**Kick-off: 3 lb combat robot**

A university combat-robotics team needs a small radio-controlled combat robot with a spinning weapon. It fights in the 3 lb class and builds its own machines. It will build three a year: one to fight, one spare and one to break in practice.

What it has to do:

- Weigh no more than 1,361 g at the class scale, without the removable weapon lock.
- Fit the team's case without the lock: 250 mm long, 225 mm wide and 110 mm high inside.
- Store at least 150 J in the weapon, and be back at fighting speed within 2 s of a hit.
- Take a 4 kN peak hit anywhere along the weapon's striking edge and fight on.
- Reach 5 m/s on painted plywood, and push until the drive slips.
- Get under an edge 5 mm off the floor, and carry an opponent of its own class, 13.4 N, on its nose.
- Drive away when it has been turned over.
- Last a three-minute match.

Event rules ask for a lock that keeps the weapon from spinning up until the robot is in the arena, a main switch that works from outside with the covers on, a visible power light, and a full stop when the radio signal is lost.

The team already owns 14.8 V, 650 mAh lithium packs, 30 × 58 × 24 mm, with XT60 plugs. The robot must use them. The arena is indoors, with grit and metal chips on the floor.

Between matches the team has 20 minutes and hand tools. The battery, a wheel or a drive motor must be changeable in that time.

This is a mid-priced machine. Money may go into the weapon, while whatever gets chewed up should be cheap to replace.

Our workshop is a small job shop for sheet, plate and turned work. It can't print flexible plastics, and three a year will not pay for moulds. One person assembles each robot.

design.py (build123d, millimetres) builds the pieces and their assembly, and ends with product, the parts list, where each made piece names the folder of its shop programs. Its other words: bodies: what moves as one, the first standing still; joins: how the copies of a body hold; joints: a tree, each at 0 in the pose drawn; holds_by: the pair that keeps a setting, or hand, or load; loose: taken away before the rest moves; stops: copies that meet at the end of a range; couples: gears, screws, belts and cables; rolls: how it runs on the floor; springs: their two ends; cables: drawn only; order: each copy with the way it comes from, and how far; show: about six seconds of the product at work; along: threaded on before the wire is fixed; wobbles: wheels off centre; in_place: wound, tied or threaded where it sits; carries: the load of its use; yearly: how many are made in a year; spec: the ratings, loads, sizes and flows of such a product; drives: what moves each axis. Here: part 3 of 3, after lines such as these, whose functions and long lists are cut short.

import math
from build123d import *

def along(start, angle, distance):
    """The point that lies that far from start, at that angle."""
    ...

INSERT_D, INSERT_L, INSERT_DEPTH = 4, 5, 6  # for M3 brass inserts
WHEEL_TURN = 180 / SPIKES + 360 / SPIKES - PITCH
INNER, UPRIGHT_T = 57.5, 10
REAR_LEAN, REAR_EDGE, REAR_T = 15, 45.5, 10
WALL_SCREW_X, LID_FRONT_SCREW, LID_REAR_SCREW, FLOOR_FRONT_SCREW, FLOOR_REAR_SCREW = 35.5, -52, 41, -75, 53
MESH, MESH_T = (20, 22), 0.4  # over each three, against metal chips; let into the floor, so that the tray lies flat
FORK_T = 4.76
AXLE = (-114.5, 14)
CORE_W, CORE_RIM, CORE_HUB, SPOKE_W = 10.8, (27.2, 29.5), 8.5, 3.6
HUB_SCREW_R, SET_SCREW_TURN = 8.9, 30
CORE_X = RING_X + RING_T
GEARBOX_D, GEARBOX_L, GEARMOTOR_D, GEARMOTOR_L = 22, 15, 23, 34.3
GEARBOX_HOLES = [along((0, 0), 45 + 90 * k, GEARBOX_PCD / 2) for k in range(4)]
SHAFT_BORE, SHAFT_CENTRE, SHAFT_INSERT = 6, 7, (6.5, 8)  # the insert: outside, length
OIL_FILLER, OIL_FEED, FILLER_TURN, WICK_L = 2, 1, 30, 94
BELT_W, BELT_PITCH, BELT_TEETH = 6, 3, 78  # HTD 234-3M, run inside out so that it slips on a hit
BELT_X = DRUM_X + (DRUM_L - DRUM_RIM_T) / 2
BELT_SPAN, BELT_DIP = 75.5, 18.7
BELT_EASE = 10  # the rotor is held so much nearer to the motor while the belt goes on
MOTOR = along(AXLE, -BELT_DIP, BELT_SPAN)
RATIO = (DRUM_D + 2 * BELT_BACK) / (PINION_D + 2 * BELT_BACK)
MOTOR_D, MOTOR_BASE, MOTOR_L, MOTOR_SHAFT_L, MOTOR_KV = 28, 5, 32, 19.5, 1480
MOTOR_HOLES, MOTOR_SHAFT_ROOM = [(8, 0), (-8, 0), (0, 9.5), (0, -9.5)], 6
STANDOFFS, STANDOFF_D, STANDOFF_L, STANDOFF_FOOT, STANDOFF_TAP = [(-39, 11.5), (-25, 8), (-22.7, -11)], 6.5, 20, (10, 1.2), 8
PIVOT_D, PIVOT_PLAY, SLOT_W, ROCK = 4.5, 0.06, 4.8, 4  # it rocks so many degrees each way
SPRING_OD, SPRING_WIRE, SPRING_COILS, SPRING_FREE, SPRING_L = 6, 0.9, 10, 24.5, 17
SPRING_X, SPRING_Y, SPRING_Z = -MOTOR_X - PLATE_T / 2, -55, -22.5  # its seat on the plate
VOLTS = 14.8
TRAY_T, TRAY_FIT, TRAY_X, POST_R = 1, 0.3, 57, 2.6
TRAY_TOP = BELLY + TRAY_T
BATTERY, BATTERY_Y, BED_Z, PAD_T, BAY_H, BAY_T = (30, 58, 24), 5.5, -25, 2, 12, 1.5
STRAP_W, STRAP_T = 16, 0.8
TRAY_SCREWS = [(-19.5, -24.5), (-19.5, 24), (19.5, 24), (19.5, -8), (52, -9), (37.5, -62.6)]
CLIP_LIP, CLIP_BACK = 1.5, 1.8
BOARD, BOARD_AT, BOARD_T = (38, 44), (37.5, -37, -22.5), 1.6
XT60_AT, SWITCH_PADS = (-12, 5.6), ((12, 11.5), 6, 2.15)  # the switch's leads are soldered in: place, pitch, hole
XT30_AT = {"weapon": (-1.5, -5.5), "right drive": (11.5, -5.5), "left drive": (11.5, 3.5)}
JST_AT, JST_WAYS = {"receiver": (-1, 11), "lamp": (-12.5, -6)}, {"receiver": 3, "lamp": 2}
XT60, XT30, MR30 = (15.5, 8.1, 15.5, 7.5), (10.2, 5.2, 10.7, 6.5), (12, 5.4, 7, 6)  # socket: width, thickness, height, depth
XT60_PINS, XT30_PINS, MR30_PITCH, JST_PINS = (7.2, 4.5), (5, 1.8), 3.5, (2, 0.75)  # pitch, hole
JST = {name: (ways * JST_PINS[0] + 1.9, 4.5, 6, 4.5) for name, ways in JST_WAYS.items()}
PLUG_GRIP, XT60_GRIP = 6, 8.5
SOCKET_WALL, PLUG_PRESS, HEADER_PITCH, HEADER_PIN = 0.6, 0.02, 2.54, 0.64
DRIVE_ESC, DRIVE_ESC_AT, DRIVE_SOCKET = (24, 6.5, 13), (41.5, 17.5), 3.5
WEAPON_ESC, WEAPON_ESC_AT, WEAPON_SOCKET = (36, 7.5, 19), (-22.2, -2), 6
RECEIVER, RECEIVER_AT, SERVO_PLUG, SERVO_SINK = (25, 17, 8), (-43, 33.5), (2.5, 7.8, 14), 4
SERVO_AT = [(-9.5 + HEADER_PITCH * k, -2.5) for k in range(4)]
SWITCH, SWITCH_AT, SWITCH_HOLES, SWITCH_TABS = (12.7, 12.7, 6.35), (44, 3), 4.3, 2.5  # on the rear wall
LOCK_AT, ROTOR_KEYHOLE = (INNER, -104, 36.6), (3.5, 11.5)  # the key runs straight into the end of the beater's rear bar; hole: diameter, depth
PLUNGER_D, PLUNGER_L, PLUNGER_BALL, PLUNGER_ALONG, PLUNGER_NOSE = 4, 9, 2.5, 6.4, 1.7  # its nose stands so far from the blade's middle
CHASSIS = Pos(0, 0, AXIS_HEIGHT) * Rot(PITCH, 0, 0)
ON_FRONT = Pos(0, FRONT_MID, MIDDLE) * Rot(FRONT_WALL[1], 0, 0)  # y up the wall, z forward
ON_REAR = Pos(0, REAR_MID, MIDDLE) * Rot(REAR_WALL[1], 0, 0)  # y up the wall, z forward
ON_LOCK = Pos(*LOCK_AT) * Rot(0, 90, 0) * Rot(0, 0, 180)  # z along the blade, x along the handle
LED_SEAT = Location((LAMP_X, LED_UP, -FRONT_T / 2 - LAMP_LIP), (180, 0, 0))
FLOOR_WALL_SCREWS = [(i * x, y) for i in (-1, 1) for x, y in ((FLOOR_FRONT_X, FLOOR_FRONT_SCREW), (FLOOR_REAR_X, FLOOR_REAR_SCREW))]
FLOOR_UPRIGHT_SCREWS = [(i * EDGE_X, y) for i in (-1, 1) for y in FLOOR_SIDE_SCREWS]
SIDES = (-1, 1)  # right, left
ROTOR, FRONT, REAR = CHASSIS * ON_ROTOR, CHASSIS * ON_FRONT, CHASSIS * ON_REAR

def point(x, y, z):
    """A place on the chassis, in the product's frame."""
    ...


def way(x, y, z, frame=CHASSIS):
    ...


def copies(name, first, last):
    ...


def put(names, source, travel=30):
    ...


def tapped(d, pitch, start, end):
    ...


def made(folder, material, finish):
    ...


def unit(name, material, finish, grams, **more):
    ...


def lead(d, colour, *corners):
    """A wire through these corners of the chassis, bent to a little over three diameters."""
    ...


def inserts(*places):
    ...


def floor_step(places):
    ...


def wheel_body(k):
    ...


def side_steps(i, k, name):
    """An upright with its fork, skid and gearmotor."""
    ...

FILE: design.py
def wheel_steps(i, k, name):
    """A wheel on its shaft, and the guard over it."""
    out, back = [i, 0, 0], [-i, 0, 0]
    return [{"group": f"{name} wheel", "steps": [
                {"put": [f"Wheel core-{k}"]}, put(f"Wheel hub-{k}", out), put(copies("Hub screw", 3 * k - 2, 3 * k), out), put(f"Cleat ring-{2 * k - 1}", back),
                put(copies("Ring screw", 6 * k - 5, 6 * k), back), put(f"Cleat ring-{2 * k}", out), put(copies("Ring nut", 6 * k - 5, 6 * k), out)]},
            put(f"@{name} wheel", out, 40), put(f"Wheel set screw-{k}", way(0, *along((0, 0), WHEEL_TURN + i * SET_SCREW_TURN, 1)), 45),
            {"group": f"{name} guard", "steps": [{"put": [f"{name} guard-1"]}, put(f"Wheel bush-{k}", back)]},
            put(f"@{name} guard", out, 40), put(copies("Guard screw", 2 * k - 1, 2 * k) + copies("Heel screw", 2 * k - 1, 2 * k), out, 45)]


UP, DOWN, LEFT, RIGHT = way(0, 0, 1), way(0, 0, -1), [1, 0, 0], [-1, 0, 0]
ROTOR_UP, ROTOR_DOWN = way(0, 0, 1, ROTOR), way(0, 0, -1, ROTOR)
BLACK, BLUE, BRIGHT = "#1d1e20 plastic", "#1272c4 plastic", "plain aluminium"
GEARMOTOR = "brushless planetary gear motor 22 mm, 14.8 V 10 A, 1500 rpm, shaft 4 x 25"
OUTRUNNER = f"brushless outrunner motor 28 x 32, {MOTOR_KV} KV, 14.8 V 45 A, shaft 4"
NEEDLE_BEARING = "drawn cup needle bearing HK1012, 10 x 14 x 12"
HEX_KEY = "T-handle hex key 2.5 x 100 with side bit, blade cut to 75"
PLUNGER = "ball plunger M4 x 9, slot, steel, strong spring, 8.5 to 14 N"
BOARD_SOCKETS, BOARD_PLUGS = [[f"Battery {end}-1", *copies(f"Power {end}", 1, 3), f"Receiver {end}-1", f"Small {end}-1"] for end in ("socket", "plug")]
ROTOR_RPM, WHEEL_RPM = MOTOR_KV * VOLTS / RATIO, 1500
WEAPON_AMPS, BELT_EFFICIENCY = 30, 0.95
ROTOR_TORQUE = round(WEAPON_AMPS * 30 / math.pi / MOTOR_KV * RATIO * BELT_EFFICIENCY, 2)

# Setting and service
#   Belt: the spring's plug is screwed in from the front until its top is flush with the wall. The spring then pulls 29 N a run, and follows stretch, creep and heat over 1.5 mm.
#   With a friction of 0.5 the belt slips at three times the 17 N of a spin-up. The motor plate's pivot and guides are greased.
#   To change it: plug and spring out, six plate screws out; fork plates, shaft and rotor draw out forward as one, and come apart on the bench.
#   The rotor is balanced on its own bearings with all its bolts in, by grinding at the ramp.
#   The shaft's wick is filled with 1 ml of oil before each event, and feeds both needle bearings: they take 20,800 rpm in oil, and turn 18,000 on a full battery.
#   Every machine screw and set screw that has neither a lock nut nor a plastic thread goes in with medium threadlocker, but for the lid's.
#   Battery, fuses, board and plugs lie under the lid; the weapon motor comes off with the right upright, and each gearmotor draws out behind its wheel.
#   The battery is charged outside the robot, through its balance lead.

# Rails
#   14.8 V: the battery (48 A) through its XT60 plug (60 A) and the screw switch (40 A), which is the stop and cuts everything; 16 AWG.
#   The battery's plug fits no other socket, and the switch's leads are soldered to the board.
#   It gives about 9 A through a match, and 40 A at most for a moment at the end of a spin-up. The controllers cut off at 3 V a cell.
#   Behind the switch a 40 A fuse feeds the weapon, and a 15 A fuse the drives and the 5 V, so that a dead weapon leaves the robot driving.
#   5 V: the regulator on the power board (0.1 A), through a three-way JST plug and a servo plug to the receiver.
# Loads
#   Weapon motor (limited to 30 A; a spin-up takes a second and stores 220 J): weapon controller 50 A, XT30 and 16 AWG in, MR30 and three 18 AWG leads out; it brakes electrically.
#   Gearmotors (4 A each at wheel slip, limited to 5): drive controllers 20 A, XT30 and 20 AWG in, MR30 and three 22 AWG leads out.
#   Receiver: channels 1 and 3 to the drive controllers, 2 to the weapon controller, by servo leads; all go to zero without a signal.
#   Lamp (10 mA): resistor on the power board, two-way JST plug, twin lead.
HEAVY, LIGHT, PHASE, THIN, SERVO, FINE = 2.8, 1.8, 2, 1.5, 1.6, 1  # wire diameters
POLES = ((-1, "black"), (1, "red"))
BATTERY_TOP, DRIVE_TOP, WEAPON_TOP = BED_Z + PAD_T + BATTERY[2], TRAY_TOP + DRIVE_ESC[2], TRAY_TOP + WEAPON_ESC[2]
MOTOR_PLUG_H, ESC_Y, DRIVE_IN, SIGNAL_IN = MR30[2] + PLUG_GRIP, DRIVE_ESC_AT[1], DRIVE_ESC_AT[0] - 8.5, DRIVE_ESC_AT[0] - 4.3
BESIDE, ASTERN = 17.5, 37  # the leads go round the battery, so that it lifts straight out
SERVO_TOPS = [(RECEIVER_AT[0] + x, RECEIVER_AT[1] + y, TRAY_TOP + RECEIVER[2] - SERVO_SINK + SERVO_PLUG[2]) for x, y in SERVO_AT]


def over_board(x, y, height):
    return (BOARD_AT[0] + x, BOARD_AT[1] + y, BOARD_AT[2] + BOARD_T + height)


def pin(socket, j):
    """Where a wire leaves a plug on the power board."""
    if socket == "battery":
        return over_board(XT60_AT[0], XT60_AT[1] + j * XT60_PINS[0] / 2, XT60[2] + XT60_GRIP)
    (x, y), size, span = (XT30_AT[socket], XT30, XT30_PINS[0]) if socket in XT30_AT else (JST_AT[socket], JST[socket], JST_PINS[0] * (JST_WAYS[socket] - 1))
    return over_board(x + j * span / 2, y, size[2] + PLUG_GRIP)


def arch(d, colour, start, height, *more):
    """A wire that rises from its start, runs level, and drops onto its end."""
    return lead(d, colour, start, *[(*at[:2], height) for at in (start, *more)], more[-1])


def switch_lead(j):
    (x, y), pitch, _ = SWITCH_PADS
    start, (foot, tab) = over_board(x + j * pitch / 2, y, 0), [(ON_REAR * Pos(SWITCH_AT[0] + j * SWITCH_TABS, SWITCH_AT[1] + SWITCH[1] / 2 + s, (REAR_T + SWITCH[2]) / 2)).position for s in (15.5, 3)]
    return lead(HEAVY, "red", start, (*start[:2], foot.Z), foot, tab)


def lamp_lead(j, colour):
    start, (back, leg) = pin("lamp", j), [(ON_FRONT * LED_SEAT * Pos(-1.25 * j, 0, z)).position for z in (15.5, 5)]
    return lead(FINE, colour, start, (*start[:2], 1 + j), (back.X, start[1], 1 + j), (back.X, back.Y, 1 + j), back, leg)


cables = [
    *[arch(HEAVY, colour, (2.5 * j, -20, BATTERY_TOP), 14, pin("battery", j)) for j, colour in POLES],
    *[switch_lead(j) for j in (-1, 1)],
    *[arch(HEAVY, colour, pin("weapon", j), 11.5 + 1.6 * j, (WEAPON_ESC_AT[0], pin("weapon", j)[1]), (WEAPON_ESC_AT[0], -15 + 2.5 * j, WEAPON_TOP)) for j, colour in POLES],
    *[arch(LIGHT, colour, pin("right drive", j), 17 + 1.2 * j, (-BESIDE, -33), (-BESIDE, ESC_Y), (-DRIVE_IN - 1.5 * j, ESC_Y, DRIVE_TOP)) for j, colour in POLES],
    *[arch(LIGHT, colour, pin("left drive", j), 14.5 + j, (DRIVE_IN + 1.5 * j, pin("left drive", j)[1]), (DRIVE_IN + 1.5 * j, ESC_Y, DRIVE_TOP)) for j, colour in POLES],
    *[arch(THIN, "black", (i * (DRIVE_ESC_AT[0] + DRIVE_SOCKET + k * MR30_PITCH), ESC_Y, DRIVE_TOP + MOTOR_PLUG_H), 16.5, (i * (46.5 + 2 * k), *along((0, 0), 90, GEARMOTOR_D / 2)))
      for i in SIDES for k in (-1, 0, 1)],
    *[arch(PHASE, "black", (WEAPON_ESC_AT[0], WEAPON_ESC_AT[1] + WEAPON_SOCKET + k * MR30_PITCH, WEAPON_TOP + MOTOR_PLUG_H), 14.5 + 2.5 * k, (-31, *along(MOTOR, 90 + 11 * k, MOTOR_D / 2)))
      for k in (-1, 0, 1)],
    arch(SERVO, "orange", SERVO_TOPS[0], 7, (-SIGNAL_IN, ESC_Y, DRIVE_TOP)),
    arch(SERVO, "orange", (SERVO_TOPS[1][0], SERVO_TOPS[1][1] - HEADER_PITCH, SERVO_TOPS[1][2]), 0, (-30, 22.5), (WEAPON_ESC_AT[0], 14, WEAPON_TOP)),
    arch(SERVO, "orange", SERVO_TOPS[2], 5, (-38, SERVO_TOPS[2][1]), (-24, ASTERN), (28, ASTERN), (SIGNAL_IN, ESC_Y, DRIVE_TOP)),
    *[arch(FINE, colour, pin("receiver", j), 10.5 + 0.8 * j, (24, pin("receiver", j)[1] + 8), (24, ASTERN), (-24, ASTERN),
           (SERVO_TOPS[3][0], SERVO_TOPS[3][1] + HEADER_PITCH * j, SERVO_TOPS[3][2])) for j, colour in POLES],
    *[lamp_lead(j, colour) for j, colour in POLES],
]

product = {
    "name": "Die-No-Soar combat robot",
    "yearly": 3,
    "pieces": {
        "Floor plate": made("floor_plate", "HDPE", BLACK),

        "Right upright": made("right_upright", "HDPE", BLACK),
        "Left upright": made("left_upright", "HDPE", BLACK),
        "Front wall": made("front_wall", "HDPE", BLACK),
        "Rear wall": made("rear_wall", "HDPE", BLACK),
        "Lid": made("lid", "PC", "#33363a plastic"),
        "Rear armour": made("rear_armour", "HDPE", BLUE),
        "Rear skid": made("rear_skid", "HDPE", BLACK),
        "Right guard": made("right_guard", "HDPE", BLUE),
        "Left guard": made("left_guard", "HDPE", BLUE),
        "Fork plate": made("fork_plate", "aluminium 7075-T6", BRIGHT),
        "Skid": made("skid", "HDPE", "white plastic"),
        "Gearmotor mount": made("gearmotor_mount", "aluminium 6061-T6", BRIGHT),
        "Wheel core": made("wheel_core", "TPU", BLUE),
        "Wheel hub": made("wheel_hub", "aluminium 7075-T6", BRIGHT),
        "Cleat ring": made("cleat_ring", "titanium grade 2", "steel"),
        "Weapon shaft": made("weapon_shaft", "case-hardening steel 16MnCr5", "steel"),
        "Thrust washer": made("thrust_washer", "phosphor bronze", "#c4b08a bronze"),
        "Beater": made("beater", "alloy steel 42CrMo4", "#77766f steel"),
        "Retainer": made("retainer", "aluminium 6061-T6", BRIGHT),
        "Rotor spacer": made("rotor_spacer", "aluminium 7075-T6", BRIGHT),
        "Pulley hub": made("pulley_hub", "aluminium 7075-T6", BRIGHT),
        "Pulley drum": made("pulley_drum", "aluminium 6061-T6", "black anodised"),
        "Pulley cheek": made("pulley_cheek", "aluminium 6061-T6", BRIGHT),
        "Motor plate": made("motor_plate", "aluminium 6061-T6", BRIGHT),
        "Motor pulley": made("motor_pulley", "aluminium 6061-T6", BRIGHT),
        "Standoff": made("standoff", "aluminium 7075-T6", BRIGHT),
        "Belt spring": made("belt_spring", "spring steel", "steel"),
        "Tray": made("tray", "PA12", "grey plastic"),
        "Battery pad": made("battery_pad", "foam", "dark grey foam"),
        "Power board": made("power_board", "FR4", "green plastic"),
        "Lamp window": made("lamp_window", "PETG", "#6b4630 plastic"),
        "Gearmotor": unit(GEARMOTOR, "steel", "grey anodised", 41, threads=[tapped(2, 0.4, (*at, 0), (*at, -4)) for at in GEARBOX_HOLES]),
        "Gearmotor shaft": unit(GEARMOTOR, "hardened steel", "steel", 3),
        "Weapon stator": unit(OUTRUNNER, "copper on silicon steel", "black anodised", 45, threads=[tapped(3, 0.5, (*at, 0), (*at, -4)) for at in MOTOR_HOLES]),
        "Weapon bell": unit(OUTRUNNER, "aluminium and steel", "red anodised", 30),
        "Bearing cup": unit(NEEDLE_BEARING, "case-hardened sheet steel", "bright steel", 2.64),
        "Bearing needles": unit(NEEDLE_BEARING, "bearing steel 100Cr6 needles in a steel cage", "bright steel", 2.16),
        "Wheel bush": unit("flanged plain bush 6 x 8 x 6, flange 12, plastic", "filled pa6 with solid lubricant", "dark grey plastic", 0.28),
        "Belt": unit(f"timing belt round-tooth {BELT_PITCH} mm, {BELT_W} wide, endless, {BELT_PITCH * BELT_TEETH} long, {BELT_TEETH} teeth, polyurethane", "rubber", "#8f1820 rubber", 3.2, flexible=True),
        "Oil wick": unit(f"wool felt cord {SHAFT_BORE} x {WICK_L}", "felt", "white fabric", 0.5),
        "Vent mesh": unit(f"woven polyethylene mesh, 0.6 openings, {MESH_T} thick, cut to {MESH[0]} x {MESH[1]}", "HDPE", "black plastic", 0.1),
        "Shaft insert": unit("self-tapping threaded insert for metals, M4 in M6.5 x 0.75, 8 long, case hardened", "steel", "zinc steel", 1,
                             threads=[{**tapped(SHAFT_INSERT[0], -0.75, (0, 0, 0), (0, 0, -SHAFT_INSERT[1])), "male": True}, tapped(4, 0.7, (0, 0, 0), (0, 0, -SHAFT_INSERT[1]))]),
        "Tension screw": unit("flanged button head screw M3 x 6, ISO 7380-2", "steel", "zinc steel", 0.6, threads=[{**tapped(3, 0.5, (0, 0, 0), (0, 0, -6)), "male": True}]),
        "Lock plunger": unit(PLUNGER, "mild steel", "blackened steel", 0.67, threads=[{**tapped(PLUNGER_D, 0.7, (0, 0, -PLUNGER_L), (0, 0, 0)), "male": True}]),
        "Plunger ball": unit(PLUNGER, "hardened steel", "steel", 0.064),
        "Battery": unit("lithium polymer battery pack 4S 14.8 V 650 mAh 75 C, with balance lead", "lithium cells in shrink sleeve", "#c9a227 plastic", 76),
        "Strap": unit(f"hook-and-loop cinch strap {STRAP_W} x 200", "fabric", "red fabric", 2, flexible=True),
        "Drive controller": unit("reversible brushless speed controller 20 A, 2 to 4 cells, with current limit and low-voltage cut-off, MR30 socket", "circuit board in shrink sleeve", "#2a6a3a plastic", 5),
        "Weapon controller": unit("brushless speed controller 50 A, 3 to 6 cells, with brake, current limit and low-voltage cut-off, MR30 socket", "circuit board in shrink sleeve", "#2a6a3a plastic", 11),
        "Receiver": unit("radio receiver 2.4 GHz, 4 channels, 5 V 50 mA, built-in aerial, failsafe", "ABS", "dark grey plastic", 4),
        "Power switch": unit("screw power switch 40 A, hex key", "PA6", "white plastic", 2.2),
        "Fuse": unit("mini blade fuse 15 A, 32 V", "PA6", "blue plastic", 0.6),
        "Fuse holder": unit("board holder for a mini blade fuse, 30 A", "PA6", "black plastic", 1.3),
        "Battery socket": unit("XT60 board socket, 60 A", "PA6", "yellow plastic", 3.2),
        "Battery plug": unit("XT60 cable plug, 60 A", "PA6", "yellow plastic", 3.4),
        "Power socket": unit("XT30 board socket, 30 A", "PA6", "yellow plastic", 0.8),
        "Power plug": unit("XT30 cable plug, 30 A", "PA6", "yellow plastic", 0.8),
        "Motor plug": unit("MR30 cable plug, 3 pins, 30 A", "PA6", "yellow plastic", 0.9),
        "Small socket": unit("JST-PH board socket, 2 pins", "PA6", "white plastic", 0.1),
        "Small plug": unit("JST-PH cable plug, 2 pins", "PA6", "white plastic", 0.1),
        "Receiver socket": unit("JST-PH board socket, 3 pins", "PA6", "white plastic", 0.15),
        "Receiver plug": unit("JST-PH cable plug, 3 pins", "PA6", "white plastic", 0.15),
        "Servo plug": unit("servo plug, 3 pins", "PA6", "black plastic", 0.3),
        "Lamp": {"bought": "LED 3", "finish": "amber"},
        "Lid insert": {"bought": f"INSERT M3x{INSERT_L}"},
        "Lock blade": unit(HEX_KEY, "steel", "bright steel", 5.6),
        "Lock handle": unit(HEX_KEY, "PP", "#c8333a plastic", 5),
        "Lock grip": unit(HEX_KEY, "TPE", "#38393b plastic", 8),
        **{name: {"bought": size, "finish": "blackened steel"} for name, size in {"Plate screw": "ISO10642 M4x20", "Lid screw": "ISO10642 M3x8", "Spring plug": "ISO4026 M8x6"}.items()},
        **{name: {"bought": size, "finish": "zinc steel"} for name, size in {
            "Skid screw": "ISO7380 M4x16", "Fork nut": "ISO10511 M4", "Wall screw": "WOOD 3x25", "Floor screw": "WOOD 3x12", "Guard screw": "WOOD 3x30", "Heel screw": "WOOD 3x25", "Tail screw": "WOOD 3x12",
            "Armour screw": "TAPPING 2.9x9.5", "Gearbox screw": "ISO10642 M2x6", "Mount screw": "ISO10642 M3x16", "Mount nut": "ISO10511 M3", "Ring screw": "ISO7045 M2x18",
            "Ring nut": "ISO10511 M2", "Hub screw": "TAPPING 2.2x9.5", "Wheel set screw": "ISO4026 M3x4", "Pulley screw": "ISO10642 M3x35", "Retainer screw": "ISO7380 M3x20",
            "Retainer nut": "ISO10511 M3", "Short bolt": "ISO7380 M4x30", "Long bolt": "ISO7380 M4x35", "Rotor nut": "ISO10511 M4", "Balance nut": "ISO10511 M4",
            "Standoff screw": "ISO10642 M3x16", "Motor screw": "ISO10642 M3x6", "Pulley set screw": "ISO4026 M3x4",
            "Board screw": "TAPPING 2.2x6.5", "Lamp screw": "TAPPING 2.2x6.5", "Switch screw": "TAPPING 2.2x13"}.items()},
    },
    "bodies": {
        "frame": ["Floor plate-1"],  # it also takes the needles, which roll round the shaft, and the belt
        "right wheel": wheel_body(1),
        "left wheel": wheel_body(2),
        "rotor": ["Beater-1", "Rotor spacer-1", "Pulley hub-1", "Pulley drum-1", "Pulley cheek-1", "Balance nut-1", *copies("Bearing cup", 1, 2), *copies("Retainer", 1, 2),
                  *copies("Pulley screw", 1, 2), *copies("Retainer screw", 1, 2), *copies("Retainer nut", 1, 4), *copies("Short bolt", 1, 4), *copies("Long bolt", 1, 4), *copies("Rotor nut", 1, 8)],
        "rocker": ["Motor plate-1", "Weapon stator-1", *copies("Motor screw", 1, 4)],
        "weapon motor": ["Weapon bell-1", "Motor pulley-1", "Pulley set screw-1"],
        "lock": ["Lock blade-1", "Lock handle-1", "Lock grip-1"],
    },
    "joins": [
        ["Pulley hub-1", "Beater-1", "press"], ["Rotor spacer-1", "Beater-1", "press"], ["Bearing cup-1", "Pulley hub-1", "press"], ["Bearing cup-2", "Rotor spacer-1", "press"],
        *[[f"Lid insert-{k}", name, "press"] for k, name in enumerate([name for side in ("Right", "Left") for name in ("Front wall-1", "Rear wall-1", *2 * [f"{side} upright-1"])], 1)],  # set hot
        ["Wheel bush-1", "Right guard-1", "press"], ["Wheel bush-2", "Left guard-1", "press"],
        *[[name, "Tray-1", "glue"] for name in ("Battery pad-1", "Drive controller-1", "Drive controller-2", "Weapon controller-1", "Receiver-1")],  # double-sided foam tape
        ["Strap-1", "Battery-1", "tie"], ["Strap-1", "Tray-1", "tie"],  # cinched through its buckle and closed by hook and loop
        ["Lamp-1", "Lamp window-1", "glue"],
        *[[f"Vent mesh-{k}", "Floor plate-1", "weld"] for k in range(1, 5)], ["Vent mesh-5", "Rear wall-1", "weld"],  # with a hot iron
        *[[name, "Power board-1", "solder"] for name in BOARD_SOCKETS + ["Fuse holder-1"]],
        # The fuse and the plugs are gripped by their spring contacts, and pull out by hand
        ["Fuse-1", "Fuse holder-1", "press"],
        *[[plug, socket, "press"] for plug, socket in zip(
            BOARD_PLUGS + copies("Motor plug", 1, 3) + copies("Servo plug", 1, 4),
            BOARD_SOCKETS + ["Drive controller-1", "Drive controller-2", "Weapon controller-1"] + 4 * ["Receiver-1"])],
    ],
    "joints": [
        {"name": "right wheel", "type": "hinge", "on": "frame", "moves": "right wheel", "at": point(-CORE_X - CORE_W / 2, 0, 0), "axis": LEFT},
        {"name": "left wheel", "type": "hinge", "on": "frame", "moves": "left wheel", "at": point(CORE_X + CORE_W / 2, 0, 0), "axis": LEFT},
        {"name": "rotor", "type": "hinge", "on": "frame", "moves": "rotor", "at": point(0, *AXLE), "axis": RIGHT},
        {"name": "rocker", "type": "hinge", "on": "frame", "moves": "rocker", "at": point(SPRING_X, *STANDOFFS[0]), "axis": LEFT, "range": [-ROCK, 0]},  # the belt ends its way
        {"name": "weapon motor", "type": "hinge", "on": "rocker", "moves": "weapon motor", "at": point(-BELT_X, *MOTOR), "axis": RIGHT},
        {"name": "lock", "type": "slide", "on": "frame", "moves": "lock", "at": point(*LOCK_AT), "axis": way(0, 0, 1, CHASSIS * ON_LOCK), "range": [0, 100], "loose": True,
         "holds_by": ["Plunger ball-1", "Lock blade-1"]},
    ],
    "stops": [{"joint": "rocker", "at": -ROCK, "between": ["Motor plate-1", "Standoff-3"]}, {"joint": "rocker", "at": 0, "between": ["Motor pulley-1", "Belt-1"]}],
    "springs": [{"copy": "Belt spring-1", "from": ["frame", point(SPRING_X, SPRING_Y - SPRING_L, SPRING_Z)], "to": ["rocker", point(SPRING_X, SPRING_Y, SPRING_Z)]}],
    "couples": [{"follows": "weapon motor", "drive": "rotor", "between": ["Motor pulley-1", "Pulley drum-1"], "belt": "Belt-1"}],  # by the friction of the belt's back
    "drives": [
        *[{"joint": f"{name} wheel", "by": [f"Gearmotor-{k}", f"Gearmotor shaft-{k}"], "rated": 0.17, "peak": 0.3, "speed": 6 * WHEEL_RPM} for k, name in ((1, "right"), (2, "left"))],
        {"joint": "rotor", "by": ["Weapon stator-1", "Weapon bell-1"], "rated": ROTOR_TORQUE, "peak": ROTOR_TORQUE, "speed": round(6 * ROTOR_RPM, -2)},
    ],
    # The wheels run true; it is their spikes that make the axle rise and fall by 1.3 mm
    "rolls": {"along": [0, -1, 0], "wheels": [["right wheel", "Cleat ring-1", "Cleat ring-2"], ["left wheel", "Cleat ring-3", "Cleat ring-4"]], "wobbles": True},
    "cables": cables,
    "order": [
        {"put": ["Floor plate-1"]}, put(copies("Vent mesh", 1, 4), UP), put("Tray-1", UP, 40), floor_step(TRAY_SCREWS),
        {"group": "board", "steps": [{"put": ["Power board-1"]}, put(BOARD_SOCKETS + ["Fuse holder-1"], UP)]},
        {"put": ["@board"], "path": [[(CLIP_LIP + 2 * TRAY_FIT) * v for v in way(0, 1, 0)], [40 * v for v in UP]]}, put(copies("Board screw", 1, 2), UP, 40),
        put("Drive controller-1, Drive controller-2, Weapon controller-1, Receiver-1, Battery pad-1", UP, 40),
        {"group": "front", "steps": [{"put": ["Front wall-1"]}, inserts(*[(i * WALL_SCREW_X, LID_FRONT_SCREW) for i in SIDES]),
                                     put("Lamp window-1", way(0, 0, -1, FRONT)), put("Lamp screw-1, Lamp-1", way(0, 0, -1, FRONT))]},
        {"group": "rear", "steps": [{"put": ["Rear wall-1"]}, inserts(*[(i * WALL_SCREW_X, LID_REAR_SCREW) for i in SIDES]),
                                    put("Vent mesh-5", way(0, 0, 1, REAR)), put("Power switch-1", way(0, 0, 1, REAR)), put(copies("Switch screw", 1, 2), way(0, 0, 1, REAR))]},
        put("@front", way(0, -1, 1), 60), put("@rear", way(0, 1, 1), 60), floor_step(FLOOR_WALL_SCREWS),
        {"group": "motor", "steps": [{"put": ["Motor plate-1"]}, put("Weapon stator-1, Weapon bell-1", LEFT), put(copies("Motor screw", 1, 4), RIGHT),
                                     put("Motor pulley-1", RIGHT), put("Pulley set screw-1", UP)]},
        {"group": "right side", "steps": [*side_steps(-1, 1, "Right"), put(copies("Standoff screw", 1, 3), RIGHT), put(copies("Standoff", 1, 3), LEFT),
                                          put("@motor", LEFT), put(copies("Tension screw", 1, 3), LEFT, 40)]},
        put("@right side", RIGHT, 80), put(copies("Wall screw", 1, 4), RIGHT), floor_step(FLOOR_UPRIGHT_SCREWS[:3]),
        {"group": "shaft", "steps": [{"put": ["Weapon shaft-1"]}, put("Oil wick-1", LEFT, 110), put("Shaft insert-1", RIGHT), put("Shaft insert-2", LEFT)]},
        {"group": "rotor", "steps": [
            {"put": ["Beater-1"]}, put("Rotor spacer-1", LEFT), put("Pulley hub-1", RIGHT), put("Bearing cup-1, Bearing needles-1", RIGHT), put("Bearing cup-2, Bearing needles-2", LEFT),
            put("Pulley drum-1", RIGHT), put("Pulley cheek-1", RIGHT), put(copies("Retainer", 1, 2), ROTOR_UP),
            put(copies("Pulley screw", 1, 2), RIGHT, 40), put(copies("Retainer screw", 1, 2), LEFT),
            {"put": copies("Retainer nut", 1, 2), "path": [[12, 0, 0], [30 * v for v in ROTOR_UP]]}, {"put": copies("Retainer nut", 3, 4), "path": [[-12, 0, 0], [30 * v for v in ROTOR_UP]]},
            put(copies("Long bolt", 1, 4), ROTOR_DOWN, 40), put(copies("Rotor nut", 5, 8), ROTOR_UP), put(copies("Short bolt", 1, 4), ROTOR_DOWN, 40),
            put(copies("Rotor nut", 1, 4), ROTOR_UP), put("Balance nut-1", ROTOR_UP), put("@shaft", LEFT, 115), put("Thrust washer-1", RIGHT)]},
        # The slack belt goes through the wall and over the motor's pulley. The rotor comes in close to the wall, where its cheek passes through the loop, and is then drawn forward to the shaft's seat
        {"put": ["@rotor"], "path": [[FORK_T + 1, 0, 0], [BELT_EASE * v for v in way(0, *along((0, 0), -BELT_DIP, 1))], [2 * INNER, 0, 0]]},
        {"put": ["Belt-1"], "in_place": "threaded"}, put("Plate screw-3", RIGHT), put("Thrust washer-2", LEFT),
        {"group": "left side", "steps": [*side_steps(1, 2, "Left"), put("Lock plunger-1, Plunger ball-1", way(0, 1, 0), 15)]},
        put("@left side", LEFT, 60), put(copies("Wall screw", 5, 8) + ["Plate screw-6"], LEFT), floor_step(FLOOR_UPRIGHT_SCREWS[3:]),
        put("Belt spring-1", way(0, -1, 0), 40), put("Spring plug-1", way(0, -1, 0), 20),
        *wheel_steps(-1, 1, "Right"), *wheel_steps(1, 2, "Left"),
        put("Rear armour-1", way(0, 0, -1, REAR)), put("Rear skid-1", way(0, 0, -1, REAR)), put(copies("Armour screw", 1, 4) + copies("Tail screw", 1, 2), way(0, 0, -1, REAR)),
        put(copies("Motor plug", 1, 3) + BOARD_PLUGS[1:] + ["Fuse-1"], UP, 50), *[put(name, UP, 50) for name in copies("Servo plug", 1, 4)],
        put("Battery-1", UP, 50), {"put": ["Strap-1"], "in_place": "threaded"}, put("Battery plug-1", UP, 50),
        put("Lid-1", UP, 50), put(copies("Lid screw", 1, 8), UP),
        put("Lock blade-1, Lock handle-1, Lock grip-1", way(0, 0, 1, CHASSIS * ON_LOCK), 100),
    ],
    "show": [
        {"move": {"lock": 100}, "seconds": 1},
        {"move": {"rotor": 720}, "seconds": 1.2},
        {"move": {"rotor": 2880, "roll": 300}, "seconds": 1.8, "steady": True},
        {"move": {"rotor": 4320, "roll": 100}, "seconds": 1.2, "steady": True},
        {"move": {"rotor": 5040, "roll": 0}, "seconds": 1},
    ],
    "carries": [{"on": ["Fork plate-1", "Fork plate-2"], "newtons": 13.4}],  # an opponent of the same class
    "spec": {"grams": 1380, "volts": VOLTS, "run_hours": 0.05},  # an estimate: the class limit of 1361 g, and the lock
}
